**Kick-off: automatic pipe store, two units**

Pipe processors lose time and fingers sorting loose steel pipe with slings. They need an automatic store: two like units side by side, each with a stacker crane working in the aisle between two rows of shelves. Pipes are handed over from the side in an open bay at one end.

**Stock and load**
- Steel pipe in 6 m lengths, 140 to 610 mm outside diameter.
- Room for at least 30 pipes of 168 mm in the pair.
- Rated load 5,150 kg, on each crane and on any shelf.
- From the handover bay to set down on the top shelf, crane back in its aisle: within 100 s.
- 100,000 full-load transfers per crane.

**Site**
- Indoor hall, level concrete floor, dust and loose mill scale.
- Space for the pair: 17 m long, 8 m wide, 6.2 m high, with a service way of at least 1 m between the units.
- Empty mass of the pair at most 35 t, for the slab.
- Supply 380 V three-phase, 50 Hz; installed motor power 19.4 kW for the pair.
- No welding in the hall.

**Safety**
- The site provides the guard fence and the store computer. Nobody is inside while it runs.
- One failed suspension element must not drop the load.
- Every axis must hold when power fails.

**Business**
- Ten plants a year.
- A middle-priced product: buyers compare us with ordinary cranes and racking, but they pay for reliability.
- We are a medium-sized plant builder with cutting, bending, welding, machining and painting in house. Outside suppliers cover castings, forgings, gears, heat treatment, rolled and extruded sections, mouldings, drives and controls.

The designer's answer:

## What 5,150 kg does at arm's length

The rated load is 5,150 × 9.81 = 50.5 kN. A 610 pipe needs a row about 700 deep, which puts the shelf centre 905 mm from the aisle's centre. Setting a load down there tips the crane with 50.5 × 0.905 = 46 kN m. That moment, rather than the weight, sizes most of the machine.

Three load cases follow:
- travelling with the load centred
- standing still at full reach
- hoisting from the lowest place

Travel is blocked unless the forks are centred, so the first two never combine.

## Getting a 6 m pipe past its own crane

| Choice | Taken | Alternative | Why it loses |
|---|---|---|---|
| Masts | A tower at each end of the platform | One mast at one end | The load sits 3.5 m from the mast: 50.5 × 3.5 = 177 kN m. Two towers share it as 25 kN each |
| Sideways reach | Telescope with a middle stage | One sliding stage | A 960 slide pushed out 905 keeps 55 mm of overlap |
| Stability | Narrow rails and a top guide | Wide rails alone | A margin of 1.5 needs a 1.0 m gauge; with rail feet of 125 that exceeds the 1,060 aisle |
| Hoisting | Counterweights | Direct lift | Load and platform weigh 70 kN; the hoists give 63 |

Each rack row has three levels, with beam tops at 1,130, 2,590 and 4,050. The shelves are pairs of notched cantilever plates, 12 thick and 260 apart. The fork passes between them with 23 mm each side. If only the two outer stations bear, each plate takes 12.6 kN at 325 mm. On the 145 mm that is welded to the beam's flat, this gives about 98 MPa, and twice that if a stiff pipe rests on the middle station alone.

A 6 m pipe passes the lift channels with 70 mm at each end, and the end frames with 120.

## Standing on one rail

The treads are 580 apart. At the stop of 910 the load tips the crane about the near rail with 50.5 × 0.62 = 31 kN m, and the extended stages add about 1. The crane's own weight, estimated at 6.3 t, resists with 61.9 × 0.29 = 18. The rest goes to rollers on a bar under an overhead beam, 5.24 m up: 14.3 / 5.24 = 2.7 kN.

Above about 2.8 t at full reach, the far wheels therefore carry nothing. I accept this and size each wheelset for 60 kN on one wheel:

- **Wheel:** 60,000 / (160 × 37) = 10.1 N/mm² on the flat of an A45 rail.
- **Near bearing:** 60 × 500.5 / 421 = 71 kN, against 173 static.
- **Axle at the 65 seat:** 60 kN × 79.5 mm gives 177 MPa.

The bearings lie at the outer ends of their boxes to keep that last lever short.

Each idler axle hangs under two solid arms, 80 × 100, which run the whole length of the tower's foot and are welded to a beam behind the wheels with a leg of 20. A transfer takes two full-load reaches, as the forks also reach out at the handover bay: 2 × 100,000 = 200,000. Arms of 80 × 80, butt-welded to tubes and with a leg of 15, would miss that with an estimated 190,000. The taller bar cuts the stress in the arms to (80/100)² = 0.64, the larger leg cuts it in the welds to 15/20 = 0.75, and there is no butt weld. Life goes with the cube of the stress, so the welds reach 190,000 / 0.75³ = 450,000.

A 2.2 kW gearmotor gives 330 N m. On wheels of 160, less 3% in the chain, that is 4.0 kN. Accelerating 11.5 t at 0.15 m/s² takes 1.7 kN, and I allow 1 kN for drag. The speed is 0.5 m/s.

## Lifting two ends level

Each tower carries its own hoist, so no shaft crosses above the pipes. The two inverters run as leader and follower on absolute encoders. Two counterweights of about 735 kg leave 70 − 14 = 56 kN to lift, or 57 while speeding up. Each hoist gives 400 N m × 80/18 on a sprocket of 105 effective diameter. After losses that is 31.5 kN, or 63 for the pair, at 70 mm/s.

Four double-row 16B chains carry 17.5 kN each, a sixth of their 106 kN. The two at each end pull on a rocking equaliser. If one breaks, the equaliser tilts 3.5° on to a stop and the other holds 35 kN.

The fork gaps cut the platform's side rims, so three deep joists run unbroken beneath. They see 45 kN m: 45 / (3 × 220 cm³) = 68 MPa. Twist at full reach raises this to an estimated 80, and to 136 in the shallower outer joists.

## A fork held by two pairs of rollers

At full reach the middle stage rests on the base rollers at 0 and 445. The outer pair takes 25.3 × 905/445 = 51 kN, or 26 per roller against 65 static. The middle stage bends with 25.3 × 0.465 = 11.8 kN m, about 61 MPa.

A rack and pinion moves the middle stage by 455. Leaf chains double that for the top stage. Each 82 N m servo unit drives through 12:18 sprockets to a 45 mm pinion. The two give 5.0 kN at the load, which asks for 3.2, at 155 mm/s.

## Ten plants a year: saw, laser and weld

No die or mould pays at this volume.

| Family | Material | Process | What it asks of the shape |
|---|---|---|---|
| Rack, portal, towers, platform | S355 hollow section | Sawn, drilled, welded, painted | Mostly square cuts; vents where a tube is welded shut |
| Yokes, axle boxes, axle arms, spigots | S355 bar | Sawn, then bored, drilled or tapped | Plain blocks; a yoke's seats are bored after welding |
| Shelf arms, decks, fork plates, cheeks | S355 plate | Laser cut | Flat outlines; bearing and roller holes finished afterwards |
| Axles, shafts, wheels, gears | 42CrMo4 | Turned, hobbed where toothed, ground | Filleted shoulders; hardened treads and hoist teeth |
| Fork middle stage | 42CrMo4 bar | Milled, tracks hardened and ground | Straight open tracks |
| Counterweights | S235 plate | Flame cut | Two plain slabs bolted together |
| Counterweight shoes | Acetal | Milled from bar | One slot |
| Fork drive cover | DC01 sheet | Laser cut, one bend | 3 mm, single flange |

Hollow section also keeps the mass down. Gearmotors, bearings, cam followers, chains, sprockets, floor rails, buffers and all electrics are bought.

## Power and signals on a moving frame

A four-pole conductor bar beside the overhead beam feeds a collector on the crane's top frame. The control box sits between the rungs there. Hybrid cables carry power, brake and encoder lines to each motor. One energy chain hangs at the inner tower and takes both fork cables and a bus cable to the platform. Every drive has a spring-closed brake.

## Putting it up and keeping it running

Frames are welded and painted in the works. In the hall, screws go through access holes into tapped plugs inside the tubes.

1. Anchor the floor rails, then the end frames, and screw the shelf faces between them.
2. Join the towers by their lower ties and screw down the top frame.
3. Fit wheelsets, hoists, counterweights, platform and forks.
4. Fit buffers and electrics, and lower the crane on to its rails while the rack is still open above.
5. Add roof, overhead beam, portal and conductor bar.

Steel shims take up the measured gap between platform and towers. A fork comes out after four screws, its leads and its motor cable. The axle boxes are unscrewed from above, with the crane jacked up.

## Against the brief

| Target | Verdict |
|---|---|
| 6 m pipe, 140 to 610 mm | Met; a 610 pipe lies alone on its shelf, on the edges of its notch and 20 mm from the row's beams |
| 30 pipes of 168 | Met: 36 |
| 5,150 kg on crane and shelf | The S355 parts worked above reach 196 MPa at most, against 355 at yield; the wheel's 10.1 N/mm² is still to be set against the rail's limit, and the whole load path is to be proved by load test |
| 100 s to the top shelf | Met by calculation: 13 s travel, 44 s for 3.1 m of lift, 26 s for four fork strokes and the setting down, plus ramps, about 87 s with no overlap |
| 100,000 transfers | Not shown for the whole crane, and still to be tested: the axle-arm welds are estimated at 450,000 full-load reaches, against 200,000, but the welds of outer joists, yoke legs and drive slats have yet to be worked out for fatigue |
| 17 × 8 × 6.2 m | Met: 15.3 × 7.03 × 5.5 m |
| 1 m service way | Met: 1.23 m at the feed box |
| 35 t empty | Estimated 30 t; to be weighed |
| 380 V, 19.4 kW | Met: 2 × (2 × 3 + 2.2 + 2 × 0.75) |
| One suspension failure | Missed: a second chain covers a broken one, but each end has a single load pin, equaliser, head shaft and gear train, and there is no safety gear. The fence has to protect people, but it can't hold the load: before release, each end of the platform must get a safety gear that grips its guide channels. Its trip, its grip on each channel with the load at full reach, and the shock that channels and towers take as it bites are still to be worked out. The model doesn't yet have this gear |
| Axes hold without power | Brakes on all axes; to be tested |
| Dust and scale | To be tested: most bearings are sealed, but tracks and chains are open |
| No hall welding | Met |
| Middle price | Not costed: the price has to be worked out before release, and compared with ordinary cranes and racking |

Four more weak spots stay open. The driven axle stands 309 mm outboard of the lift chains, so the frame leans lengthwise, by an estimated 24 mm at the top when loaded. The fork has only 23 mm to each shelf arm, so the stopping place must be corrected for level and load, or the frame stiffened. Nothing guides the pipe ends on forks or shelves; sensors only detect overhang. End guides must be added, unless the buyer can hand pipes over in line. Tall loads rely on a light barrier below the top frame, which needs a second, independent height limit. The welded shelf faces, 6.2 × 4.4 m, travel as wide loads. We have yet to ask the buyer whether road and hall door let them through; if not, they need a screwed joint.

design.py (build123d, millimetres) builds the pieces and their assembly, and ends with product, the parts list, where each made piece names the folder of its shop programs. Part 1 of 5:

FILE: design.py
"""Automatic pipe store: two like units, each a two-row rack with a twin-tower stacker crane in its aisle.

X runs along the aisle from the portal to the rack, Y across it, Z up. The origin lies on the floor,
in the middle of the near aisle, at the rack's front face.
"""

import functools
import math

from build123d import *


# ---------------------------------------------------------------- sizes: rack, portal and runway
# Hollow sections are (width, height, wall)
RACK_POST, RACK_BEAM = (160, 160, 10), (160, 180, 10)
PORTAL_SILL = (100, 80, 8)  # low enough for the stacker's base to run over it, and narrow enough to leave its wheels the buffers' stroke
TUBE_CORNER = 1.5  # outer corner radius, in walls
VENT_D, VENT_AT = 6, 40  # vent of a tube that is welded shut
POST, BEAM_H = RACK_BEAM[:2]

UNIT_PITCH = 4130
RACK_L, RACK_W, RACK_H, ROW_W = 6560, 2780, 5500, 860
STATION_PITCH = 1640  # from the middle post to its neighbours; the forks stand as far from the platform's middle
LEVEL_Z, LEVEL_PITCH, LEVELS = 1130, 1460, 3
LOW_RUNG_Z = 1010
PORTAL_X, PORTAL_W, NOSE_L = -7180, 1420, 760
GUSSET_W, GUSSET_TIP, GUSSET_T = 370, 30, 12
LENGTHS = 3  # each floor rail is laid in three lengths

POST_H = RACK_H - BEAM_H
RUNG_L = ROW_W - 2 * POST
OUTER_Y, AISLE_Y = RACK_W / 2 - POST / 2, RACK_W / 2 - ROW_W + POST / 2
ROW_FACE = RACK_W / 2 - POST
ENDS_X = (POST / 2, RACK_L - POST / 2)
STATIONS_X = [RACK_L / 2 + k * STATION_PITCH for k in (-1, 0, 1)]
LEVELS_Z = [LEVEL_Z + k * LEVEL_PITCH for k in range(LEVELS)]
MID_POST_H = POST_H - LEVEL_Z
END_BAY_L, MID_BAY_L = STATIONS_X[0] - 1.5 * POST, STATION_PITCH - POST
LOW_BEAM_L, ROOF_BEAM_L = RACK_L / 2 - POST, RACK_L / 2
ROOF_TIE_L = ROW_FACE - POST / 2
SPINE_X = PORTAL_X - NOSE_L
PORTAL_HEAD_L, PORTAL_SILL_L = (PORTAL_W - POST) / 2, PORTAL_W - 2 * POST
PORTAL_MITRE = math.degrees(math.atan2(BEAM_H, POST))

# Site joints. End frames, faces, roof, overhead beam and portal are welded and painted in the works, and screwed together on site
PLUG_T, PLUG_PLAY, ACCESS_D = 20, 0.15, 25  # a tapped plug closes each tube at a joint; its screws go in through the other tube's far wall
BEAM_SCREWS, POST_SCREWS = [(y, z) for y in (-45, 45) for z in (-55, 55)], [(-40, -40), (40, 40)]
SPLICES_X = (-6600, -600)  # where the overhead beam meets the portal's beam and the roof's ridge
SPLICE, SPLICE_BOLTS = (20, 130, 400), [(k * along, up) for k in (-1, 1) for along, up in ((60, 40), (160, -40))]
PORTAL_BEAM_L, SPINE_L, RIDGE_L = SPLICES_X[0] - SPINE_X, SPLICES_X[1] - SPLICES_X[0], (RACK_L + NOSE_L - SPLICES_X[1]) / 2

ANCHOR_D, ANCHOR_HOLE, ANCHOR_EDGE = 20, 22, 90  # floor anchors
SPACER_D, SPACER_WALL = 34, 6  # stands inside a sill, so that the anchor clamps through solid steel
RAIL_Y, RAIL_L = 290, 4780
RAIL_FOOT, RAIL_HEAD, RAIL_WEB, RAIL_TOP = (125, 11), (45, 20), 24, 55  # crane rail A45, DIN 536
RAIL_ANCHORS = [(side * 43, 300 + k * (RAIL_L - 600) / 3) for k, side in enumerate((1, -1, 1, -1))]
TOP_RAIL = (40, 40)  # bright-drawn guide bar under the overhead beam
END_STOP = (180, 200, 30)  # width, height, thickness
FLOOR_STOP, FLOOR_STOP_Y = (100, 100, 200), 410  # beside each end of each rail
FLOOR_STOP_ANCHORS = (45, FLOOR_STOP[2] - 45)

# Pipes lie in V notches, on the shelf arms and on the forks alike
PIPE_D, THIN_PIPE_D, PIPE_WALL, PIPE_PITCH = 168, 140, 7, 190
PIPE_L, LOW_PIPE_L, SHORT_PIPE_L = 6000, 5800, 5200
PIPE_X = (RACK_L - PIPE_L) / 2  # all stock starts here, where the stacker can fetch it
PAYLOAD_KG = 5150
NOTCH_W, NOTCH_SLOPE = 180, 20
NOTCH_DEPTH = NOTCH_W / 2 * math.tan(math.radians(NOTCH_SLOPE))
PIPE_RISE = 1 / 2 / math.cos(math.radians(NOTCH_SLOPE))  # a pipe's axis over the notch's apex, in diameters
SHELF_Y, SHELF_APEX = 905, 65  # middle notch from the aisle's centre; apex over the shelf beam
ARM_L, ARM_T, ARM_GAP, ARM_ROOT, ARM_TIP = 625, 12, 260, 160, 90

# ---------------------------------------------------------------- sizes: stacker frame
TOWER_TUBE, BASE_TUBE, TIE_TUBE, SLAT_TUBE = (100, 100, 6), (100, 180, 6), (80, 80, 5), (80, 80, 8)
TUBE, SLAT = TOWER_TUBE[0], SLAT_TUBE[0]
STACKER_L, STACKER_W, STACKER_H, TOWER_L = 7650, 880, 5220, 700
STACKER_AT = {"near": -5540, "far": -7620}  # outer end of each stacker as it stands
TRAVEL_ENDS = (-7630, -460)  # the same end, where the buffers touch
LOADING_X = -7200
TOWER_Y, INNER_W, INNER_L = (STACKER_W - TUBE) / 2, STACKER_W - 2 * TUBE, TOWER_L - 2 * TUBE
FORKS_X = [STACKER_L / 2 + k * STATION_PITCH for k in (-1, 1)]
RUNGS_X = [FORKS_X[0], STACKER_L / 2, FORKS_X[1]]
TOP_BEAM_L, TIE_L, TIE_Y = STACKER_L / 2, STACKER_L / 2 - TOWER_L, (STACKER_W - TIE_TUBE[0]) / 2
# Towers, lower ties and top frame travel apart: on site the ties slide on to spigots, and the top frame is screwed down on plugs in the posts
TOWER_SCREWS, SPIGOT, SPIGOT_BOLTS = [(-20, -20), (20, 20)], (60, 60, 300), (50, 265)

# Bearing units: bore, centre height, length, bolt spacing, foot width, foot height, bolt hole, housing diameter, ring width
UCP310, UCP306 = (50, 75, 275, 212, 75, 27, 20, 146, 61), (30, 50, 180, 140, 50, 17, 17, 92, 43)
UCP207 = (35, 47.6, 167, 127, 48, 18, 17, 93, 43)
BEARING_6205, BEARING_24013 = (25, 52, 15, 33.6), (65, 100, 35, 78)  # bore, outside, width, inner ring
BEARING_CORNER = 1.1  # of the 24013's bore, ISO 15
# Parallel keys, DIN 6885 A: width, height, length, depth in the shaft, depth in the hub
KEY_20, KEY_16, KEY_10, KEY_8 = (20, 12, 50, 7.5, 4.9), (16, 10, 40, 6, 4.3), (10, 8, 90, 5, 3.3), (8, 7, 25, 4, 3.3)
SHORT_KEY_12 = (12, 8, 40, 5, 3.3)
LOW_KEY_20, LOW_KEY_18 = (20, 8, 45, 5.4, 2.7), (18, 7, 70, 4.8, 2.3)  # the low form, DIN 6885-3, for a thin hub
PRESS, TIGHT, SEAT = 0.08, 0.02, -0.01  # on a shaft's diameter: t6 under a shrunk-on hub, m6 under a roller bearing, h6 under a ring or hub that slides on
PLAY = 0.06  # running clearance inside a bought unit
LEAD_IN, CENTRE_DEPTH = 1, 5

# Wheelsets and travel chain. The idler wheels stand at the tower's inner face, and stop short of the portal's sill.
# With the rated load at full reach the stacker leans on its top guide and stands on one rail alone; each wheelset is sized for that
WHEEL_D, WHEEL_FLANGE_D, WHEEL_TREAD, WHEEL_FLANGE, WHEEL_FILLET, WHEEL_BORE = 160, 180, 50, 12, 2, 55
IDLER_AXLE_X, DRIVE_AXLE_X, AXLE_Z, SLAT_Y = 690, 270, RAIL_TOP + WHEEL_D / 2, 190  # X from the tower's face toward the portal
AXLE_DROP = 85  # the axles, under the slats
WHEEL_L = WHEEL_TREAD + 2 * WHEEL_FLANGE
AXLE_SHOULDER = RAIL_Y - WHEEL_L / 2
AXLE_HALF = AXLE_SHOULDER + WHEEL_L - 8
WHEEL_KEY_Y = (AXLE_HALF + AXLE_SHOULDER) / 2
TRAVEL_CHAIN = (25.4, 15.88, 16.2, 21)  # ISO 606 16B-1: pitch, roller, tooth width, plate height
TRAVEL_TEETH, TRAVEL_LINKS, TRAVEL_CHAIN_Y, TRAVEL_SPROCKET_L, TRAVEL_SHAFT_D = 15, 48, 65, 45, 40
TRAVEL_SPAN = int((TRAVEL_LINKS - TRAVEL_TEETH) / 2 * TRAVEL_CHAIN[0]) - 1
TRAVEL_X, TRAVEL_Y = DRIVE_AXLE_X + TRAVEL_SPAN, -55
TRAVEL_AXIS_H, TRAVEL_FEET = 80, [(x, y) for x in (-60, 60) for y in (-35, 35)]
MOTOR_PLATE, TRAVEL_SLOT, HANGER_W, HANGER_T = (220, 2 * SLAT_Y + 50, 15), 42, 130, 20  # the slots set the chain
SLAT_Z = AXLE_Z + AXLE_DROP
BASE_Z = SLAT_Z - TUBE
SLAT_L, SHORT_SLAT_L, SLAT_LINK_L, SLAT_LINK_X = 720, 560, SLAT_Y - SLAT, 380
AXLE_BOX, AXLE_WINDOW, AXLE_COLLAR_D = (130, 150, 70), 90, 72  # length, height, thickness; both axles run in these boxes
AXLE_SEAT_DEPTH = 58  # a box's seat opens inward, and its bearing lies at the bottom, close to the wheel
AXLE_FILLET, WHEEL_SEAT_FILLET, WHEEL_CHAMFER = 1, 1.5, 2  # at the axles' shoulders: under a bearing's corner, under the chamfer of a wheel's bore
AXLE_BOX_TAPS, AXLE_BOX_TAP_DEPTH, AXLE_BOX_ACCESS = (-45, 0, 45), 28, 20  # the drive axle's boxes use all three, the idler's the two under the arm
AXLE_BOX_TAP_EDGE = 20  # from the box's inner face
AXLE_BOX_Y = SLAT_Y - AXLE_BOX_TAP_EDGE
AXLE_COLLAR_Y = AXLE_BOX_Y + AXLE_SEAT_DEPTH - BEARING_24013[2]
IDLER_BOLTS, DRIVE_BOLTS = [IDLER_AXLE_X + x for x in AXLE_BOX_TAPS[:2]], [DRIVE_AXLE_X + x for x in AXLE_BOX_TAPS]
AXLE_ARM, AXLE_ARM_SINK = (SLAT, 100), 38  # the solid arms over the idler axle: width and height; the depth of their counterbores
BEARER_X = 540  # a solid beam under the axle arms, just behind the wheels, welded to them all round with a leg of 20
HANGER_H = SLAT_Z - AXLE_Z + TRAVEL_AXIS_H
TOWER_H = STACKER_H - TUBE - BASE_Z

# Cam followers NUKR 47, NUKR 72 and NUKRE 90: diameter, width, collar, thread, plain shank's diameter and length, stud's length
TRACK_ROLLER, BASE_ROLLER, GUIDE_ROLLER = (47, 24, 1, 20, 20, 20, 41), (72, 28, 1.3, 24, 24, 25, 50), (90, 35, 2, 30, 35, 30, 63)

# Top guide. Each roller stands in a slotted holder beside the rail, which has 10 of room in height either way
ROLLER_BLOCK, BLOCK_GAP = (85, 80, 45, 35), 136  # mean length, width, height, slope of its outer end; between the two of a rung
HOLDER, HOLDER_EDGE, HOLDER_SLOT = (110, 80, 20), 19, (25, 14.5)  # edge: from the roller's axis to the holder's inner end
HOLDER_BOLTS = [(x, 100) for x in (-22, 22)]  # from the middle of the rung
TOP_PLAY = (0.5, 4, 4, 4, 0.5)  # a side, as set: the end pairs guide, and the three between only catch a frame that sways
TOP_ROLLER_Y = (TOP_RAIL[0] + TRACK_ROLLER[0]) / 2
HOLDER_SLOTS = [(x, y - TOP_ROLLER_Y - max(TOP_PLAY) / 2) for x, y in HOLDER_BOLTS]  # from the roller's axis

# Each way, one buffer at the top and two at the floor. The loaded stacker brings 1.5 kJ at full speed, and each takes 1.2 kJ in 70 of stroke
BUFFER_D, BUFFER_L, BUFFER_STUD = 100, 100, 12
BUFFER_LUG, LOW_BUFFER_Z = (80, 80, 105), 65
LOW_BUFFER_X = PORTAL_X + POST + FLOOR_STOP[2] + BUFFER_L - TRAVEL_ENDS[0]  # the lug's face, from the stacker's end
TOP_RAIL_ENDS = (TRAVEL_ENDS[0] - BUFFER_L, TRAVEL_ENDS[1] + STACKER_L + BUFFER_L)
PORTAL_RAIL_L, RIDGE_RAIL_L = SPLICES_X[0] - TOP_RAIL_ENDS[0], (TOP_RAIL_ENDS[1] - SPLICES_X[1]) / 2

# ---------------------------------------------------------------- sizes: hoists and counterweights
DECK_Z, DECK_T, DECK_END = 5070, 25, 824  # it ends short of the pipes
# Four chains share 70 kN evenly, through the equalisers: each bears a sixth of its 106 kN
LIFT_CHAIN, CHAIN_ROWS = (25.4, 15.88, 15.8, 21), 31.88  # ISO 606 16B-2: pitch, roller, tooth width, plate height; from row to row
HEAD_TEETH, IDLER_TEETH = 13, 11
HEAD_R, IDLER_R = (LIFT_CHAIN[0] / 2 / math.sin(math.pi / z) for z in (HEAD_TEETH, IDLER_TEETH))
CHAIN_X, CHAIN_Y, RING_Y = 739, 220, 288  # a 6 m pipe passes chains and channels with 70 to spare at each end
BLOCK_Y = RING_Y + 8  # the long side of each inner ring faces the sprocket
CHAIN_WINDOW, CHAIN_PLATES = 76, 10
HEAD_X, HEAD_Z = CHAIN_X - HEAD_R, DECK_Z + UCP310[1]
IDLER_X, IDLER_Z = TOWER_L / 2 + IDLER_R, DECK_Z + UCP306[1]  # both shafts stand on the deck, so that the counterweight can rise close under it
SPROCKET_W, HEAD_SPROCKET_L = CHAIN_ROWS + LIFT_CHAIN[2], 74
HEAD_SPROCKET_Y, IDLER_SPROCKET_Y = CHAIN_Y + SPROCKET_W / 2 - HEAD_SPROCKET_L, CHAIN_Y - SPROCKET_W / 2  # the shoulders that they lie on
KEEPER_T, KEEPER_W, KEEPER_WRAP = 20, 22, 94  # a hook round each head sprocket, 2 over the chain, so that it can't ride out of the teeth
KEEPER_R = HEAD_R + LIFT_CHAIN[3] / 2 + 2
KEEPER_FOOT, KEEPER_SCREWS = (CHAIN_X + 18, DECK_END - 5), (CHAIN_X + 32, DECK_END - 19)
# A greased spur pair lies under the overhead beam: 14.8 kN gives 330 MPa in the roots and 1050 on the hardened flanks. Its mesh is set before the blocks are tightened
HOIST_MODULE, PINION_TEETH, GEAR_TEETH, PINION_FACE, GEAR_FACE, GEAR_Y = 3, 18, 80, 70, 60, 57
HOIST_PINION_D, GEAR_D = (HOIST_MODULE * (z + 2) for z in (PINION_TEETH, GEAR_TEETH))
PLINTH, PINION_SPAN, PINION_SHOULDER_D = (50, 80, 170), 134, 42  # a plinth under each of the pinion's blocks; from ring to ring
GEAR_CENTRES, PINION_Z = HOIST_MODULE * (PINION_TEETH + GEAR_TEETH) / 2, DECK_Z + PLINTH[1] + UCP207[1]
MESH_ANGLE = math.asin((PINION_Z - HEAD_Z) / GEAR_CENTRES)
PINION_X = HEAD_X - GEAR_CENTRES * math.cos(MESH_ANGLE)
PINION_RINGS_Y, PINION_BLOCKS_Y = ([GEAR_Y + k * span / 2 for k in (-1, 1)] for span in (PINION_SPAN, PINION_SPAN + 8))  # the long side of each inner ring faces the teeth
# The gearmotor rides on the pinion's shaft by its hollow output, and its torque lug is bolted to the deck
HOIST_BORE, HOLLOW_D, HOLLOW_HALF = UCP207[0], 50, 75
HOLLOW_RECESS, HOLLOW_WEB, END_TAP_DEPTH = 14, 5, 32  # a screw in the shaft's end draws it against the bearing's ring, by a retaining disc in its bore
HOIST_Y = PINION_RINGS_Y[0] - UCP207[8] / 2 - HOLLOW_HALF
HOIST_CASE, HOIST_DROP = (170, 130, 195), 112  # length, width, height; its underside below the shaft
TORQUE_LUG = (95, 44, 30)  # reach, diameter, depth of its thread
HEAD_SEAT_D, HEAD_D, GEAR_BORE, HEAD_COLLAR_D, HEAD_COLLAR_L = 60, 70, 75, 83, 15
HEAD_FILLET, GEAR_STEP_FILLET = 2.5, 1.5  # at the sprockets' shoulders and behind the collar; at the low step before the gear
HEAD_SHOULDER, HEAD_HALF = RING_Y - UCP310[8] / 2, RING_Y + UCP310[8] / 2 + LEAD_IN
HEAD_KEYS = [(KEY_20, GEAR_Y, GEAR_BORE), *((LOW_KEY_18, side * (HEAD_SPROCKET_Y + HEAD_SHOULDER) / 2, HEAD_SEAT_D) for side in (-1, 1))]
IDLER_D, IDLER_HALF = 40, RING_Y + UCP306[8] / 2 + LEAD_IN
IDLER_FILLET = 2.5  # at the sprockets' shoulders
GEAR_WINDOW, IDLER_WINDOW = (210, GEAR_FACE + 12), 110
DECK_HEAD_TAPS = [(HEAD_X + k * UCP310[3] / 2, side * BLOCK_Y) for k in (-1, 1) for side in (-1, 1)]
DECK_IDLER_TAPS = [(IDLER_X + k * UCP306[3] / 2, side * BLOCK_Y) for k in (-1, 1) for side in (-1, 1)]
DECK_TORQUE_HOLE = (PINION_X - TORQUE_LUG[0], HOIST_Y)
DECK_KEEPER_HOLES = [(x, side * CHAIN_Y) for x in KEEPER_SCREWS for side in (-1, 1)]
DECK_SENSORS = [(227, 40), (785, 150)]  # over the counterweight and over the yoke, where no pipe comes

WEIGHT_Z = 4310  # top of the counterweight, which hangs low enough to let the forks down under the lowest shelf's pipes
WEIGHT_TOP, WEIGHT_FOOT = (680, 500, 200), (560, 380, 120)
WEIGHT_ANCHOR_L, WEIGHT_ANCHOR_RISE = 45, 12  # screwed into the slab and locked by a thin nut; its head over the slab
WEIGHT_ANCHORS = [(0, side * CHAIN_Y) for side in (-1, 1)]
WEIGHT_BOLTS = [(-170, 0), (170, 0)]
WEIGHT_BAR, WEIGHT_BAR_L = (30, 40), 4700
WEIGHT_BAR_X = (TOWER_L - TUBE) / 2
WEIGHT_STOP, WEIGHT_STOPS = (50, 50, 30), [(230, -130), (470, 130)]  # under the deck, 5 beyond the counterweight's travel
SHOE = (76, 125, 100)  # width, length, height; two, under the slab at opposite corners
SHOE_Y, SHOE_PLAY = 200, 1
SHOE_SCREWS = [(x, 25) for x in (-20, 20)]
SHOE_SLOT = INNER_W / 2 - WEIGHT_BAR[1] - SHOE_PLAY - SHOE_Y  # the slot's floor, from the shoe's inner end
WEIGHT_SHOE_TAPS = [(side * (WEIGHT_BAR_X + x), side * (SHOE_Y + y)) for side in (-1, 1) for x, y in SHOE_SCREWS]

# ---------------------------------------------------------------- sizes: platform
JOIST_TUBE, RIM_TUBE, END_BAR = (100, 80, 10), (100, 150, 6), (50, 150)
# Three deep joists carry the 45 kN m across the gaps in the rims: the rated load at full reach gives 80 MPa in them, 136 in the outer joists, and 11 of sag
DEEP_TUBE, JOIST_CAP_T = (100, 200, 8), 8
PLATFORM_Z, JOISTS = 1680, 5  # its top as it hangs
LIFT_RANGE = (-700, 3020)  # it ends below where the counterweights reach the decks
YOKE_X, YOKE_T, SHIM_T = 760, END_BAR[0], 20  # the shims are cut from plate to suit the gap between the towers, as measured
PLATFORM_END = YOKE_X + YOKE_T + SHIM_T
BED_Z = PLATFORM_Z - RIM_TUBE[1]
JOIST_L, JOIST_PITCH = STACKER_L - 2 * PLATFORM_END, (STACKER_W - TUBE) / (JOISTS - 1)
SHELF_TRAVEL = {unit: (RACK_L - STACKER_L) / 2 - x for unit, x in STACKER_AT.items()}  # brings the forks between the shelf arms, 85 short of the buffers
SHELF_LIFT = [z + 290 - BED_Z for z in LEVELS_Z]  # brings them over the pipes of each level
FORK_NOTCH = (-112, 188)  # the gap in the rim, from a fork's centre line
RIM_STARTS = [PLATFORM_END + END_BAR[0], *(x + FORK_NOTCH[1] for x in FORKS_X)]
RIM_ENDS = [*(x + FORK_NOTCH[0] for x in FORKS_X), STACKER_L - PLATFORM_END - END_BAR[0]]
RIM_L = [end - start for start, end in zip(RIM_STARTS, RIM_ENDS)]
PAD = (220, JOIST_PITCH - TUBE, 20)
PAD_Y = 1.5 * JOIST_PITCH
FORK_BOLTS = [(x, y) for x in (-84, 84) for y in (-316, 316)]
CHANNEL, CHANNEL_Z, CHANNEL_L = (121, 55, 15), 235, 4790
LIFT_STOP = (CHANNEL[0] - 2 * CHANNEL[2], CHANNEL[1] - CHANNEL[2], 25)
# A yoke hangs on the chains at each end. Its legs take the 46 kN m of the rated load at full reach into the channels, with 18 kN and 690 MPa a roller;
# the rollers' eccentric collars are set so that both channels bear. Their ends stand 8 off the channels' floors, and the platform's sag swings them by 3.
# Lengthwise only the wear pads hold the platform, at the height that its ends turn about
YOKE_LEG, YOKE_TIE_TUBE = (100, 585), (50, 100, 5)  # leg: width, length
YOKE_ROLLERS, WEAR_PAD_Z = (-600, 30), -48  # from the middle of the end beam
WEAR_PAD = (40, YOKE_X - TOWER_L - CHANNEL[2] - 1, 12, 20)  # diameter, length, thread, its length
NUT_POCKET = (66, YOKE_T - GUIDE_ROLLER[5])
YOKE_FOOT = -END_BAR[1] / 2 - YOKE_LEG[1]
YOKE_BOLTS = [(y, z) for y in (-290, -130, 130, 290) for z in (-45, 45)]
CHAIN_ANCHOR, ANCHOR_EYE = (20, 50, 6), 14  # thread, height of the head, free thread under it; the chain's pin under the head's end
# The two chains of an end pull on an equaliser, which rocks on a load pin. If one breaks, it tilts on to its stops and the other holds
EQUALISER, EQUALISER_PLAY, EQUALISER_TILT = (40, 100, 500), 5, 3.5
EQUALISER_STOP = (2 * (YOKE_X - CHAIN_X), (END_BAR[1] - EQUALISER[1]) / 2 - EQUALISER_PLAY, 160)
EQUALISER_CHEEK_T, LOAD_PIN_D, BUSH_D, LOAD_PIN_SCREWS = 12, 35, 39, (-38, 38)
TILT_SWITCHES = [(y, 44) for y in (-210, 210)]  # each sees the equaliser's upper edge until that end dips

# ---------------------------------------------------------------- sizes: forks, heights over their bed
FORK_L, FORK_TOP_L, FORK_STROKE = 960, 600, 455
FORK_PLATE_X, FORK_PLATE_L, FORK_PLATE_T, FORK_PLATE_R = (-102, 184), 900, 15, 15
BASE_END_R, STAGE_END_R, TOP_END_R = (60, 30), 50, 18  # the rounded ends: of a base cheek below and above, of the middle stage, of a top cheek
# The cheeks are finished singly, and screwed to bright bars whose width sets the gap between them
BASE_CHEEK, TOP_CHEEK_T, CHEEK_GAP, CHEEK_SPLIT = (25, 150), 20, 80, 24
SPACER_BAR, SPACER_Y, SPACER_BOLTS = (50, 370), 60, (50, 190, 330)  # height and length; where it begins; along it
STAGE_W, STAGE_WEB, STAGE_TOP, STAGE_Z = 75, 19, 253, 183  # STAGE_Z: the rib between the two tracks
TRACK_PLAY, GROOVE_FLARE, TRACK_FILLET = 0.2, (10, 2), 1  # a side
GUIDE_PAD = (12, 22, 2)  # thread, length, tip: bronze pads, screwed through the cheeks, guide the stages sideways, and are set to 0.5 of play a side
FORK_MODULE, FORK_TEETH, FORK_FACE, FORK_SHAFT_Z, BACKLASH = 2.5, 18, 60, 60, 0.1  # backlash in modules
RACK_PITCH_Z, RACK_GAPS = FORK_SHAFT_Z + FORK_MODULE * FORK_TEETH / 2, 2 * int(FORK_L / 2 / math.pi / FORK_MODULE - 0.5) + 1
BASE_TRACK_Z, TOP_TRACK_Z = 136, 217.5
TRACKS = [(z - STAGE_Z, roller[0] + 2 * TRACK_PLAY) for z, roller in ((BASE_TRACK_Z, BASE_ROLLER), (TOP_TRACK_Z, TRACK_ROLLER))]  # middle and width
GROOVE_DEPTH = (STAGE_W - STAGE_WEB) / 2
BASE_ROLLERS, TOP_ROLLERS = (-445, 0, 445), (-265, 0, 265)  # at full reach and rated load a base roller bears 26 kN of its 65, a top roller 13 of its 34
FORK_WEB_T, FORK_WEB_Z, FORK_APEX = 20, STAGE_TOP + 3, 278
WEB_SCREWS = (-250, -55, 55, 250)
BASE_PAD_Z = 93
BASE_PADS, TOP_PADS = ([(side * y, z) for side in (-1, 1) for y in places] for places, z in (((70, 420), BASE_PAD_Z), ((40, 200), STAGE_TOP - 6)))
PULLEY_Y, PULLEY_X, PULLEY_R, PULLEY_STUD = 450, 94, 27, (20, 12, 18)  # stud: shoulder, thread, its length
PULLEY_ARM, ARM_SCREWS = (42, 20, 110), (385, 407)  # it ends flush with the middle stage
LUG, LUG_Y = (26, 20, 13), (-230, -130)  # height, thickness, reach beyond its hole; on the base, on the top stage
LEAF_ANCHOR = (10, 20, 6, 50)  # thread, height of the head, free thread under it, length
CENTRE_SWITCHES = [(side * 466, BASE_PAD_Z) for side in (-1, 1)]
FORK_CHAIN = (12.7, 8.51, 7.2, 11.8)  # ISO 606 08B-1: pitch, roller, tooth width, plate height
FORK_SPROCKETS, FORK_LINKS = (12, 18), 76
FORK_SPROCKET_L, WORM_SPROCKET_L, FORK_CHAIN_X = 28, 22, 86
FORK_SHAFT_D, FORK_SHOULDER_D, SEAT_WINDOW = BEARING_6205[0], 32, 44  # the bearings lie in bored seats, which fix the pinion's mesh
FORK_SHAFT_ENDS = (-CHEEK_GAP / 2 - BEARING_6205[2] - LEAD_IN, FORK_CHAIN_X - FORK_CHAIN[2] / 2 + FORK_SPROCKET_L)
FORK_KEY_X = FORK_SHAFT_ENDS[1] - FORK_SPROCKET_L / 2 - 0.5
WORM_X, WORM_Y, WORM_Z, WORM_BOX = 138, -384, 102, (85, 120, 145)  # leaves the chain 2 of slack; it stands aside, out of the middle stage's way
WORM_FEET = [(WORM_X + x, WORM_Y + y) for x in (-28, 28) for y in (-40, 40)]
COVER_T, COVER_X, COVER_Y, COVER_DROP = 3, (95, 112, 185), (-444, -324, -90), 60  # over the gearbox, then narrower beside the leaf chain
COVER_SCREWS = [(WORM_X, WORM_Y + y) for y in (-35, 35)]

# ---------------------------------------------------------------- sizes: electrics
SENSOR_D, SENSOR_L, SENSOR_Y, SENSOR_WINDOW = 18, 60, 78, 20
SWITCH_D, SWITCH_L = 12, 45
BRACKET, BRACKET_HOLE, BRACKET_LEAN = (40, 8, 55), 35, 12  # a leaning bracket points its sensor up across the pipes of either shelf
SENSOR_RAIL, PIPE_SENSORS_Y = (50, 8, 2 * PIPE_PITCH + 50), (-PIPE_PITCH, 0, PIPE_PITCH)  # a sensor under each notch
PIPE_SENSOR_X, PIPE_SENSOR_Z = FORKS_X[1] + FORK_NOTCH[0] - TUBE - SENSOR_RAIL[0] / 2, 125
SHELF_SENSOR_X, OVERHANG_Y = STACKER_L / 2 - 400, 90
BARRIER = (800, 120)  # a light beam from deck to deck, 15 under all that a tall load could meet
DECK_LEAD_HOLE, LEAD_HOLE_D = (735, BARRIER[1]), 20  # passes the plug of its lead
MODULE, MODULE_SCREWS, DECK_MODULE = (100, 40, 30), (-60, 60), (235, 140)
MODULE_SOCKETS = [16 * k - 40 for k in range(6)]
GAUGE, GAUGE_SCREWS = (50, 36, 72), (-25, 25)
CONDUCTOR, CONDUCTOR_X, CONDUCTOR_Y, CONDUCTOR_Z = (64, 20, 8100), -2300, 185, POST_H - 2
HANGERS_X, HANGER_SCREW_Z = [CONDUCTOR_X + 50 + 1000 * k for k in range(9)], POST_H + 48
COLLECTOR_SCREWS = (-25, 25)
BOX, BOX_WALL, BOX_X, BOX_Z = (760, 200, 250), 2, 6050, 5150
BOX_RISE = STACKER_H - TUBE / 2 - BOX_Z  # the top beam's middle, over the box's
BOX_SCREWS = [(x, BOX_RISE + z) for x in (-315, 315) for z in (-25, 25)]
DIN_RAIL = (590, 35, 7.5)
FAN, FAN_Y = (120, 38), -BOX[1] / 2
FAN_SCREWS = [(FAN_Y + y, z) for y in (-52.5, 52.5) for z in (-52.5, 52.5)]
DEVICE_TOP, DIN_Z, GLAND_Z = 55, -10, 95  # from the middle of the box
CONTACTOR_W, SUPPLY_W, CONTROLLER_W, INVERTER_W, SERVO_W, RAIL_CLAMP_W = 45, 50, 95, 73, 80, 10
DEVICE_WIDTHS = (CONTACTOR_W, SUPPLY_W, CONTROLLER_W, *[INVERTER_W] * 3, SERVO_W)
RAIL_CLAMPS_X = [15 - DIN_RAIL[0] / 2 + sum(DEVICE_WIDTHS[:k]) + k * RAIL_CLAMP_W for k in range(len(DEVICE_WIDTHS) + 1)]  # each device lies between two
CONTACTOR_X, SUPPLY_X, CONTROLLER_X, *INVERTERS_X, SERVO_X = [(a + b) / 2 for a, b in zip(RAIL_CLAMPS_X, RAIL_CLAMPS_X[1:])]
POWER_CABLE, FORK_CABLE, SIGNAL_CABLE, LINK_CABLE = 12, 10, 5, 6
SERVO_GLANDS, BUS_GLANDS = (SERVO_X - 12, SERVO_X + 12), [CONTROLLER_X + 20 * k for k in (-1, 0, 1)]
POWER_GLANDS = [CONTACTOR_X, *INVERTERS_X]
RESISTOR_CABLE, RESISTOR_GLANDS, RESISTOR_GLAND_Z = 8, (INVERTERS_X[0] - 26, INVERTERS_X[1] + 26), 111
RESISTOR, RESISTOR_SCREWS, RESISTORS_X = (400, 60, 30), (-210, 210), (BOX_X - 230, BOX_X + 230)  # behind the control box, on the beam's outer face
EARTH_CABLE, EARTH_LUG = 5, (12, 24, 1.5)  # width, reach of its barrel, thickness
RISER_X, FEED_CABLE_Z = POST - 45, POST_H + 80  # the feed cable, up the post and along the roof tie
FEED_EARTH_Z, BOX_EARTH_X = 1290, BOX_X - BOX[0] / 2 - 70
CABLE_CLAMP, CLAMP_RISE = (36, 30, 28), 14  # width, length, height; its bore over the face that it is welded to
TRAVEL_LANE, HOIST_LANE, HOIST_CROSSING = 72, 88, 170  # the motors' cables, from the top beam's inner face; where a hoist's crosses its tower
BUNDLE = ((-13, LINK_CABLE), (-1, FORK_CABLE), (13, FORK_CABLE))  # the platform's three cables, side by side
# Their energy chain hangs from a deck beam, between the inner tower's far posts and 110 clear of the counterweight
LOOP_D, LOOP_X, LOOP_SAG = 40, (160, 520), 620  # its size; its fixed and its moving end, from the stacker's end; its bow, under the platform's top
CHAIN_END, CHAIN_END_SCREWS = (50, 46, 60), (-37, 37)
CHAIN_ARM_T, CHAIN_ARM_Y = 12, (275, 315)  # the arm passes between counterweight and channel
CHAIN_ARM_SCREWS = [(YOKE_X + YOKE_T / 2, -y) for y in (255, 325)]
LID_SCREWS = [(x, z) for x in (-368, 368) for z in (-113, 113)]
FEED_BOX, FEED_Z, FEED_SCREWS = (140, 90, 220), 1500, (-125, 125)
JUNCTION, JUNCTION_SCREWS = (240, 90, 55), (-132, 132)

# Fasteners: across flats or head diameter, head height (ISO 4017, ISO 4762), nut height (ISO 4032)
HEX = {10: (16, 6.4, 8.4), 12: (18, 7.5, 10.8), 14: (21, 8.8, 12.8), 16: (24, 10, 14.8), 20: (30, 12.5, 18)}
THIN_NUT = {20: (30, 10), 24: (36, 12), 30: (46, 15)}  # ISO 4035: across flats, height
CAP = {5: (8.5, 4), 6: (10, 5), 8: (13, 6), 10: (16, 8), 12: (18, 10), 16: (24, 14)}  # head diameter, socket
WASHER = {10: (10.5, 30, 2.5), 14: (15, 28, 2.5), 16: (17, 30, 3)}  # ISO 7093, ISO 7089: bore, outside, thickness
CLEARANCE = {5: 5.5, 6: 6.6, 8: 9, 10: 11, 12: 13.5, 16: 17.5, 20: 22}
PITCH = {5: 0.8, 6: 1, 8: 1.25, 10: 1.5, 12: 1.75, 14: 2, 16: 2, 20: 2.5}
FINE = {12: 1, 18: 1, 20: 1.5, 24: 1.5, 30: 1.5}

S355, S235, CRMO, DC01, ACETAL = "structural steel S355", "mild steel S235", "alloy steel 42CrMo4", "steel DC01", "acetal (POM)"
WHITE, SLATE, BLACK, GREY = "#e8e8e6 paint", "#48484e paint", "#2c2c2e paint", "#5a5a5a paint"
RAIL_GREY, ORANGE, BLUE, GREEN, RUST = "#b4b4b4 paint", "#dc5a1e paint", "#17477f paint", "#3c7f62 paint", "#7e595a paint"
BRIGHT, DARK, EARTH = "steel", "blackened steel", "#9ab820 plastic"

BOTTOM, CORNER = (Align.CENTER, Align.CENTER, Align.MIN), (Align.MIN, Align.MIN)
HANGING = (Align.CENTER, Align.CENTER, Align.MAX)
pieces = {}


def piece(name, **facts):
    """Enters a piece in the parts list; its shape is built once."""
    def enter(function):
        function = functools.cache(function)
        function.title, pieces[name] = name, facts
        return function
    return enter


def made(name, material, finish):
    return piece(name, folder=name.lower().replace(" ", "_"), material=material, finish=finish)


def bought(name, what, finish=BRIGHT, **facts):
    return piece(name, bought=what, finish=finish, **facts)


def thread(male, d, start, end, pitch=None):
    return {"male": male, "d": d, "pitch": pitch or PITCH[d], "from": list(start), "to": list(end)}


# ---------------------------------------------------------------- features that many pieces share
def wall_hole(section, face, along, d, across=0, through=False, tap=None):
    """A hole into one face ("+X", "-Y", ...) of a tube that lies along Z: through its near wall, or through both."""
    sign, k = (1 if face[0] == "+" else -1), "XY".index(face[1])
    at, way = [across, across, along], [0, 0, 0]
    at[k], way[k] = sign * section[k] / 2, -sign
    return {"at": at, "along": way, "d": d, "depth": section[k] if through else section[2], "pitch": tap}


def joint_holes(section, face, along, across):
    """A site joint's screw hole in this face of a tube, and the hole in the far wall through which screw and key go in."""
    far = {"+": "-", "-": "+"}[face[0]] + face[1]
    return [wall_hole(section, face, along, CLEARANCE[16], across), wall_hole(section, far, along, ACCESS_D, across)]


def vent(section, face="-Y"):
    return wall_hole(section, face, VENT_AT, VENT_D)


def tube(section, length, holes=()):
    """A sawn length of hollow section along Z, with its drilled holes."""
    w, h, wall = section
    with BuildPart() as p:
        with BuildSketch():
            RectangleRounded(w, h, TUBE_CORNER * wall)
            RectangleRounded(w - 2 * wall, h - 2 * wall, (TUBE_CORNER - 1) * wall, mode=Mode.SUBTRACT)
        extrude(amount=length)
        for hole in holes:
            with Locations(Plane(hole["at"], z_dir=hole["along"])):
                Cylinder(hole["d"] / 2, hole["depth"], align=BOTTOM, mode=Mode.SUBTRACT)
    return p.part


def bar_hole(size, face, along, d, across=0, tap=None):
    """A hole right through a bar that lies along Z."""
    return wall_hole(size, face, along, d, across, True, tap)


def blind_hole(size, face, along, d, depth, across=0):
    """A blind thread in a bar that lies along Z."""
    return {**wall_hole((*size[:2], depth), face, along, d, across, tap=PITCH[d]), "blind": True}


def bar(w, h, length, holes=()):
    """A sawn length of flat bar along Z, with its drilled holes."""
    with BuildPart() as p:
        with BuildSketch():
            Rectangle(w, h)
        extrude(amount=length)
        for hole in holes:
            with Locations(Plane(hole["at"], z_dir=hole["along"])):
                Cylinder(hole["d"] / 2, hole["depth"], align=BOTTOM, mode=Mode.SUBTRACT)
    return p.part


def round_tube(d, wall, length):
    with BuildPart() as p:
        with BuildSketch():
            Circle(d / 2)
            Circle(d / 2 - wall, mode=Mode.SUBTRACT)
        extrude(amount=length)
    return p.part


def notches(centre, apex):
    """The corners of three V notches, from right to left."""
    return [point for k in (1, 0, -1) for point in (
        (centre + k * PIPE_PITCH + NOTCH_W / 2, apex + NOTCH_DEPTH), (centre + k * PIPE_PITCH, apex), (centre + k * PIPE_PITCH - NOTCH_W / 2, apex + NOTCH_DEPTH))]


def polar(r, angle):
    return r * math.cos(angle), r * math.sin(angle)


def gear_outline(module, teeth):
    """Involute teeth of 20 degrees with the rounded root that a hob leaves, the first on +X."""
    pitch_r, pressure, step = module * teeth / 2, math.radians(20), 2 * math.pi / teeth
    base_r, tip_r, nose = pitch_r * math.cos(pressure), pitch_r + module, 0.2 * module
    depth = 1.25 * module - nose
    corner = (math.pi + BACKLASH) * module / 4 - depth * math.tan(pressure) - nose / math.cos(pressure)

    def involute(r):
        roll = math.acos(base_r / r)
        return r, (math.pi - BACKLASH) * module / 4 / pitch_r + math.tan(pressure) - pressure - math.tan(roll) + roll

    def root(normal):
        x, y = polar(depth / math.sin(normal) + nose, normal)
        return math.hypot(x, pitch_r - y), step / 2 - (corner - depth / math.tan(normal)) / pitch_r - math.atan2(x, pitch_r - y)

    start_r = root(pressure)[0]
    flank = [involute(start_r + (tip_r - start_r) * f) for f in (0, 0.1, 0.3, 0.55, 0.8, 1)]
    foot = [root(math.radians(normal)) for normal in (90, 65, 45, 33, 26)] + flank[:1]
    (root_r, root_angle), tip_angle = foot[0], flank[-1][1]
    with BuildSketch() as outline:
        with BuildLine():
            for middle in (n * step for n in range(teeth)):
                for side in (-1, 1):
                    for curve in (foot, flank):
                        Spline([polar(r, middle + side * angle) for r, angle in curve])
                ThreePointArc([polar(tip_r, middle + k * tip_angle) for k in (-1, 0, 1)])
                ThreePointArc([polar(root_r, middle + a) for a in (root_angle, step / 2, step - root_angle)])
        make_face()
    return outline.sketch


def tooth_gaps(module, teeth):
    """What the hob takes from a blank."""
    with BuildSketch() as gaps:
        Circle(module * (teeth / 2 + 2))
        add(gear_outline(module, teeth), mode=Mode.SUBTRACT)
    return gaps.sketch


def keyway(d, key):
    """The keyway of a bore, toward +X."""
    with BuildSketch() as slot:
        Rectangle(d / 2 + key[4], key[0], align=(Align.MIN, Align.CENTER))
    return slot.sketch


def shaft_outline(start, steps):
    """(radius, z) along a stepped shaft given as (diameter, end) pairs, with a lead-in at each end and step."""
    points, z = [], start
    for k, (d, end) in enumerate(steps):
        before, after = (steps[k - 1][0] if k else 0), (steps[k + 1][0] if k + 1 < len(steps) else 0)
        points += [(d / 2 - LEAD_IN, z), (d / 2, z + LEAD_IN)] if before < d else [(d / 2, z)]
        points += [(d / 2, end - LEAD_IN), (d / 2 - LEAD_IN, end)] if after < d else [(d / 2, end)]
        z = end
    return points


def shaft(start, steps, keys=(), fillets=()):
    """A turned shaft along Z with a centre hole in each end, key seats toward +X, each (key, z, diameter), and fillets in its shoulders, each (z, radius)."""
    end, mouth = steps[-1][1], CENTRE_DEPTH * math.tan(math.radians(30))
    with BuildPart() as p:
        with BuildSketch(Plane.XZ) as section:
            Polygon((0, start + CENTRE_DEPTH), (mouth, start), *shaft_outline(start, steps), (mouth, end), (0, end - CENTRE_DEPTH), align=None)
            for z, radius in fillets:
                fillet(section.vertices().filter_by_position(Axis.Y, z - 0.1, z + 0.1).sort_by(Axis.X)[0], radius)
        revolve(axis=Axis.Z)
        for key, z, d in keys:
            with BuildSketch(Plane.YZ.offset(d / 2 - key[3])):
                with Locations((0, z)):
                    SlotOverall(key[2], key[0], rotation=90)
            extrude(amount=key[1], mode=Mode.SUBTRACT)
    return p.part


def hub_bore(d, length, lead_in=LEAD_IN):
    """(radius, z) down a chamfered bore."""
    return [(d / 2 + lead_in, length), (d / 2, length - lead_in), (d / 2, lead_in), (d / 2 + lead_in, 0)]


# ---------------------------------------------------------------- rack, portal and runway
RACK_POST_HOLES = [vent(RACK_POST, "+X")]
OUTER_POST_HOLES, SHORT_OUTER_POST_HOLES = (
    [*RACK_POST_HOLES, *(hole for level in LEVELS_Z for y, z in BEAM_SCREWS for hole in joint_holes(RACK_POST, "+X", level - BEAM_H / 2 + z - foot, y))] for foot in (0, BEAM_H))
FEED_POST_HOLES = [*OUTER_POST_HOLES, *(wall_hole(RACK_POST, "+Y", FEED_Z + z, 6, tap=PITCH[6]) for z in (*FEED_SCREWS, FEED_EARTH_Z - FEED_Z))]
BEAM_HOLES = [vent(RACK_BEAM)]
SILL_HOLES = [wall_hole(RACK_BEAM, "+Y", z, ANCHOR_HOLE, through=True) for z in (ANCHOR_EDGE, RUNG_L - ANCHOR_EDGE)]
PORTAL_SILL_HOLES = [wall_hole(PORTAL_SILL, "+Y", z, ANCHOR_HOLE, through=True) for z in (ANCHOR_EDGE / 2, PORTAL_SILL_L - ANCHOR_EDGE / 2)]
SILL_SPACER_L, PORTAL_SPACER_L = (h - 2 * wall for _, h, wall in (RACK_BEAM, PORTAL_SILL))

ROOF_BEAM_HOLES = [hole for at in (ENDS_X[0], *STATIONS_X[:2]) for x, y in POST_SCREWS if at + x < ROOF_BEAM_L for hole in joint_holes(RACK_BEAM, "-Y", at + x, y)]
END_TIE_HOLES = [hole for x, y in POST_SCREWS for hole in joint_holes(RACK_BEAM, "-Y", AISLE_Y - POST / 2 + y, -x)]
SPLICE_HOLES = [bar_hole(SPLICE, "+X", SPLICE[2] / 2 + along, 16, across=up, tap=PITCH[16]) for along, up in SPLICE_BOLTS]
FLOOR_STOP_HOLES = [bar_hole(FLOOR_STOP, "+Y", z, ANCHOR_HOLE) for z in FLOOR_STOP_ANCHORS]


def spine_holes(start, length):
    """The splice bolts and the conductor bar's hangers that fall on this length of the overhead line of beams."""
    holes = [wall_hole(RACK_BEAM, "+X", x + along - start, CLEARANCE[16], up, through=True) for x in SPLICES_X for along, up in SPLICE_BOLTS]
    holes += [wall_hole(RACK_BEAM, "+X", x - start, 6, HANGER_SCREW_Z - POST_H - BEAM_H / 2, tap=PITCH[6]) for x in HANGERS_X]
    return [hole for hole in holes if 0 < hole["at"][2] < length]


PORTAL_BEAM_HOLES, SPINE_HOLES = spine_holes(SPINE_X, PORTAL_BEAM_L), spine_holes(SPLICES_X[0], SPINE_L)
FRONT_RIDGE_HOLES, REAR_RIDGE_HOLES = (spine_holes(SPLICES_X[1] + n * RIDGE_L, RIDGE_L) for n in range(2))


@made("Rack post", S355, WHITE)
def make_rack_post():
    return tube(RACK_POST, POST_H, RACK_POST_HOLES)


@made("Short rack post", S355, WHITE)
def make_short_rack_post():
    """Stands on a post foot."""
    return tube(RACK_POST, POST_H - BEAM_H, RACK_POST_HOLES)


@made("Outer post", S355, WHITE)
def make_outer_post():
    """A corner post, to which the beams of a face are screwed."""
    return tube(RACK_POST, POST_H, OUTER_POST_HOLES)


@made("Short outer post", S355, WHITE)
def make_short_outer_post():
    """A corner post on a post foot."""
    return tube(RACK_POST, POST_H - BEAM_H, SHORT_OUTER_POST_HOLES)


def plug(section, screws=(), thickness=PLUG_T):
    """Welded flush into a tube's end."""
    w, h, wall = section
    with BuildPart() as p:
        with BuildSketch():
            RectangleRounded(w - 2 * (wall + PLUG_PLAY), h - 2 * (wall + PLUG_PLAY), (TUBE_CORNER - 1) * wall)
            if screws:
                with Locations(screws):
                    Circle(16 / 2, mode=Mode.SUBTRACT)
        extrude(amount=thickness)
    return p.part


@made("Post plug", S355, WHITE)
def make_post_plug():
    return plug(RACK_POST, POST_SCREWS)


@made("Beam plug", S355, WHITE)
def make_beam_plug():
    return plug(RACK_BEAM, BEAM_SCREWS)


@made("Post foot", S355, WHITE)
def make_post_foot():
    """An open length of beam that lies under the front post of each end frame."""
    return tube(RACK_BEAM, POST)


@made("Feed post", S355, WHITE)
def make_feed_post():
    """The corner post that carries the feed box."""
    return tube(RACK_POST, POST_H, FEED_POST_HOLES)


@made("Middle post", S355, WHITE)
def make_middle_post():
    """Stands on the lowest beam and carries the upper shelf beams."""
    return tube(RACK_POST, MID_POST_H, RACK_POST_HOLES)


@made("Rack sill", S355, WHITE)
def make_rack_sill():
    return tube(RACK_BEAM, RUNG_L, SILL_HOLES)


@made("Sill spacer", S355, BRIGHT)
def make_sill_spacer():
    return round_tube(SPACER_D, SPACER_WALL, SILL_SPACER_L)


@made("Rack rung", S355, WHITE)
def make_rack_rung():
    return tube(RACK_BEAM, RUNG_L, BEAM_HOLES)


@made("Low beam", S355, WHITE)
def make_low_beam():
    return tube(RACK_BEAM, LOW_BEAM_L, BEAM_HOLES)


@made("End bay beam", S355, WHITE)
def make_end_bay_beam():
    return tube(RACK_BEAM, END_BAY_L, BEAM_HOLES)


@made("Middle bay beam", S355, WHITE)
def make_middle_bay_beam():
    return tube(RACK_BEAM, MID_BAY_L, BEAM_HOLES)


@made("Roof beam", S355, WHITE)
def make_roof_beam():
    return tube(RACK_BEAM, ROOF_BEAM_L, ROOF_BEAM_HOLES)


@made("Roof tie", S355, WHITE)
def make_roof_tie():
    return tube(RACK_BEAM, ROOF_TIE_L, BEAM_HOLES)


@made("End roof tie", S355, WHITE)
def make_end_roof_tie():
    """Screwed down on an aisle post."""
    return tube(RACK_BEAM, ROOF_TIE_L, END_TIE_HOLES)


@made("Overhead beam", S355, WHITE)
def make_overhead_beam():
    """Spans the loading bay, and is spliced at both ends."""
    return tube(RACK_BEAM, SPINE_L, SPINE_HOLES)


@made("Portal beam", S355, WHITE)
def make_portal_beam():
    """Runs through the portal's head and out into its nose."""
    return tube(RACK_BEAM, PORTAL_BEAM_L, PORTAL_BEAM_HOLES)


@made("Front ridge beam", S355, WHITE)
def make_front_ridge_beam():
    return tube(RACK_BEAM, RIDGE_L, FRONT_RIDGE_HOLES)


@made("Rear ridge beam", S355, WHITE)
def make_rear_ridge_beam():
    return tube(RACK_BEAM, RIDGE_L, REAR_RIDGE_HOLES)


@made("Splice bar", S355, WHITE)
def make_splice_bar():
    """Lies inside two beams, against their side walls."""
    return bar(*SPLICE, SPLICE_HOLES)


@made("Portal head", S355, WHITE)
def make_portal_head():
    """Runs from the overhead beam to a mitre on the post."""
    with BuildPart() as p:
        add(tube(RACK_BEAM, PORTAL_HEAD_L + POST))
        split(bisect_by=Plane((0, 0, PORTAL_HEAD_L - POST / 2), z_dir=(0, -POST, BEAM_H)), keep=Keep.BOTTOM)
    return p.part


def mitred_post(length):
    """Mitred at the top; its +Y side faces outward."""
    with BuildPart() as p:
        add(tube(RACK_POST, length + POST, RACK_POST_HOLES))
        split(bisect_by=Plane((0, 0, length - BEAM_H / 2), z_dir=(0, -BEAM_H, POST)), keep=Keep.BOTTOM)
    return p.part


@made("Portal post", S355, WHITE)
def make_portal_post():
    return mitred_post(RACK_H)


@made("Short portal post", S355, WHITE)
def make_short_portal_post():
    """Stands on a post foot."""
    return mitred_post(POST_H)


@made("Portal sill", S355, WHITE)
def make_portal_sill():
    return tube(PORTAL_SILL, PORTAL_SILL_L, PORTAL_SILL_HOLES)


@made("Portal spacer", S355, BRIGHT)
def make_portal_spacer():
    return round_tube(SPACER_D, SPACER_WALL, PORTAL_SPACER_L)


@made("Nose gusset", S355, WHITE)
def make_nose_gusset():
    with BuildPart() as p:
        with BuildSketch():
            Polygon((0, 0), (NOSE_L, 0), (NOSE_L, GUSSET_TIP), (GUSSET_TIP, GUSSET_W), (0, GUSSET_W), align=None)
        extrude(amount=GUSSET_T)
    return p.part


@made("Shelf arm", S355, SLATE)
def make_shelf_arm():
    """One of a pair of cantilever plates; X runs from the shelf beam's face toward the aisle, Y up from its top."""
    top = SHELF_APEX + NOTCH_DEPTH
    with BuildPart() as p:
        with BuildSketch():
            Polygon((0, -ARM_ROOT), (ARM_L / 5, -ARM_ROOT), (ARM_L, SHELF_APEX - ARM_TIP), (ARM_L, top), *notches(ROW_FACE - SHELF_Y, SHELF_APEX), (0, top), align=None)
        extrude(amount=ARM_T)
    return p.part


@made("Top rail", S355, SLATE)
def make_top_rail():
    """Set to a line under the overhead beam, and stitch-welded."""
    return bar(*TOP_RAIL, SPINE_L)


@made("Portal rail", S355, SLATE)
def make_portal_rail():
    return bar(*TOP_RAIL, PORTAL_RAIL_L)


@made("Ridge rail", S355, SLATE)
def make_ridge_rail():
    return bar(*TOP_RAIL, RIDGE_RAIL_L)


@made("End stop", S355, BLACK)
def make_end_stop():
    return bar(END_STOP[0], END_STOP[2], END_STOP[1])


@made("Floor stop", S355, SLATE)
def make_floor_stop():
    return bar(*FLOOR_STOP, FLOOR_STOP_HOLES)


# ---------------------------------------------------------------- stacker frame
TOWER_POST_HOLES = [vent(TOWER_TUBE, "+X")]
TOWER_TUBE_HOLES = [vent(TOWER_TUBE), *(wall_hole(TOWER_TUBE, "-Y", TOWER_L - TUBE - LOOP_X[0] + x, 6, tap=PITCH[6]) for x in CHAIN_END_SCREWS)]
BASE_BEAM_HOLES = [vent(BASE_TUBE)]
AXLE_ARM_HOLES = [bar_hole(AXLE_ARM, "+Y", x, CLEARANCE[12]) for x in IDLER_BOLTS]
DRIVE_SLAT_HOLES = [wall_hole(SLAT_TUBE, face, z, d) for z in DRIVE_BOLTS for face, d in (("-Y", CLEARANCE[12]), ("+Y", AXLE_BOX_ACCESS))]
SLAT_LINK_HOLES = [vent(SLAT_TUBE)]
TIE_HOLES = [wall_hole(TIE_TUBE, "+X", z, CLEARANCE[16]) for z in SPIGOT_BOLTS]
SPIGOT_HOLES = [blind_hole(SPIGOT, "+X", z, 16, 36) for z in SPIGOT_BOLTS]
PLINTH_HOLES = [blind_hole(PLINTH, "+Y", (PLINTH[2] + k * UCP207[3]) / 2, 14, 32) for k in (-1, 1)]
TOWER_POSTS_X = (TUBE / 2, TOWER_L - TUBE / 2)
TOP_BEAM_HOLES = [hole for at in TOWER_POSTS_X for x, y in TOWER_SCREWS for hole in joint_holes(TOWER_TUBE, "-Y", at + x, y)]
BOX_BEAM_HOLES = [
    *(hole for at in TOWER_POSTS_X for x, y in TOWER_SCREWS for hole in joint_holes(TOWER_TUBE, "-Y", TOP_BEAM_L - at + x, y)),
    *(wall_hole(TOWER_TUBE, "-X", x - TOP_BEAM_L, 6, across=z, tap=PITCH[6]) for x, z in [(BOX_EARTH_X, 0), *((BOX_X + x, z - BOX_RISE) for x, z in BOX_SCREWS)]),
    *(wall_hole(TOWER_TUBE, "+X", at + x - TOP_BEAM_L, 6, tap=PITCH[6]) for at in RESISTORS_X for x in RESISTOR_SCREWS)]
TOP_RUNG_HOLES = [wall_hole(TOWER_TUBE, "-X", INNER_W / 2 + CONDUCTOR_Y + y, 6, tap=PITCH[6]) for y in COLLECTOR_SCREWS]
END_RUNG_HOLES = [
    wall_hole(TOWER_TUBE, "-X", INNER_W / 2, BUFFER_STUD, tap=PITCH[BUFFER_STUD]),
    wall_hole(TOWER_TUBE, "-X", INNER_W / 2 + SENSOR_Y, SENSOR_WINDOW),
    wall_hole(TOWER_TUBE, "+X", INNER_W / 2 + SENSOR_Y, SENSOR_D, tap=FINE[SENSOR_D]),
    *(wall_hole(TOWER_TUBE, "+X", INNER_W / 2 + y, 6, tap=PITCH[6]) for y in GAUGE_SCREWS)]
BUFFER_LUG_HOLES = [blind_hole(BUFFER_LUG, "-X", LOW_BUFFER_Z + BUFFER_LUG[2] - BASE_Z, BUFFER_STUD, 32)]
BLOCK_TAPS = [blind_hole(ROLLER_BLOCK[1:], "+Y", y - BLOCK_GAP / 2, 12, 30, across=x) for x, y in HOLDER_BOLTS]
BRACKET_HOLES = [bar_hole(BRACKET, "+Y", BRACKET_HOLE, SENSOR_D, tap=FINE[SENSOR_D])]
DECK_HOLES = [(DECK_KEEPER_HOLES, CLEARANCE[10]), ([DECK_TORQUE_HOLE], CLEARANCE[16]), ([DECK_LEAD_HOLE], LEAD_HOLE_D)]
DECK_MODULE_TAPS = [(DECK_MODULE[0] + x, DECK_MODULE[1]) for x in MODULE_SCREWS]


@made("Tower post", S355, WHITE)
def make_tower_post():
    return tube(TOWER_TUBE, TOWER_H, TOWER_POST_HOLES)


@made("Short tower post", S355, WHITE)
def make_short_tower_post():
    """Stands on the base cross tube."""
    return tube(TOWER_TUBE, TOWER_H - TUBE, TOWER_POST_HOLES)


@made("Base beam", S355, WHITE)
def make_base_beam():
    return tube(BASE_TUBE, INNER_L, BASE_BEAM_HOLES)


@made("Base cross tube", S355, WHITE)
def make_base_cross_tube():
    return tube(TOWER_TUBE, STACKER_W)


@made("Axle arm", S355, WHITE)
def make_axle_arm():
    """Runs in one piece from the base cross tube. An axle box is screwed under its free end."""
    with BuildPart() as p:
        add(bar(*AXLE_ARM, SLAT_L, AXLE_ARM_HOLES))
        with Locations([Plane(hole["at"], z_dir=hole["along"]) for hole in AXLE_ARM_HOLES]):
            Cylinder(AXLE_BOX_ACCESS / 2, AXLE_ARM_SINK, align=BOTTOM, mode=Mode.SUBTRACT)
    return p.part


@made("Drive slat", S355, WHITE)
def make_drive_slat():
    """An axle box is screwed under it, through the holes in its top, and the motor plate hangs from its end."""
    return tube(SLAT_TUBE, SLAT_L, DRIVE_SLAT_HOLES)


@made("Centre slat", S355, WHITE)
def make_centre_slat():
    return tube(SLAT_TUBE, SLAT_L)


@made("Torque slat", S355, WHITE)
def make_torque_slat():
    """Ends short of the travel gearmotor."""
    return tube(SLAT_TUBE, SHORT_SLAT_L)


@made("Slat link", S355, WHITE)
def make_slat_link():
    return tube(SLAT_TUBE, SLAT_LINK_L, SLAT_LINK_HOLES)


@made("Axle bearer", S355, WHITE)
def make_axle_bearer():
    """Runs from base beam to base beam."""
    return bar(TUBE, TUBE, INNER_W)


@made("Motor hanger", S355, WHITE)
def make_motor_hanger():
    return bar(HANGER_W, HANGER_T, HANGER_H)
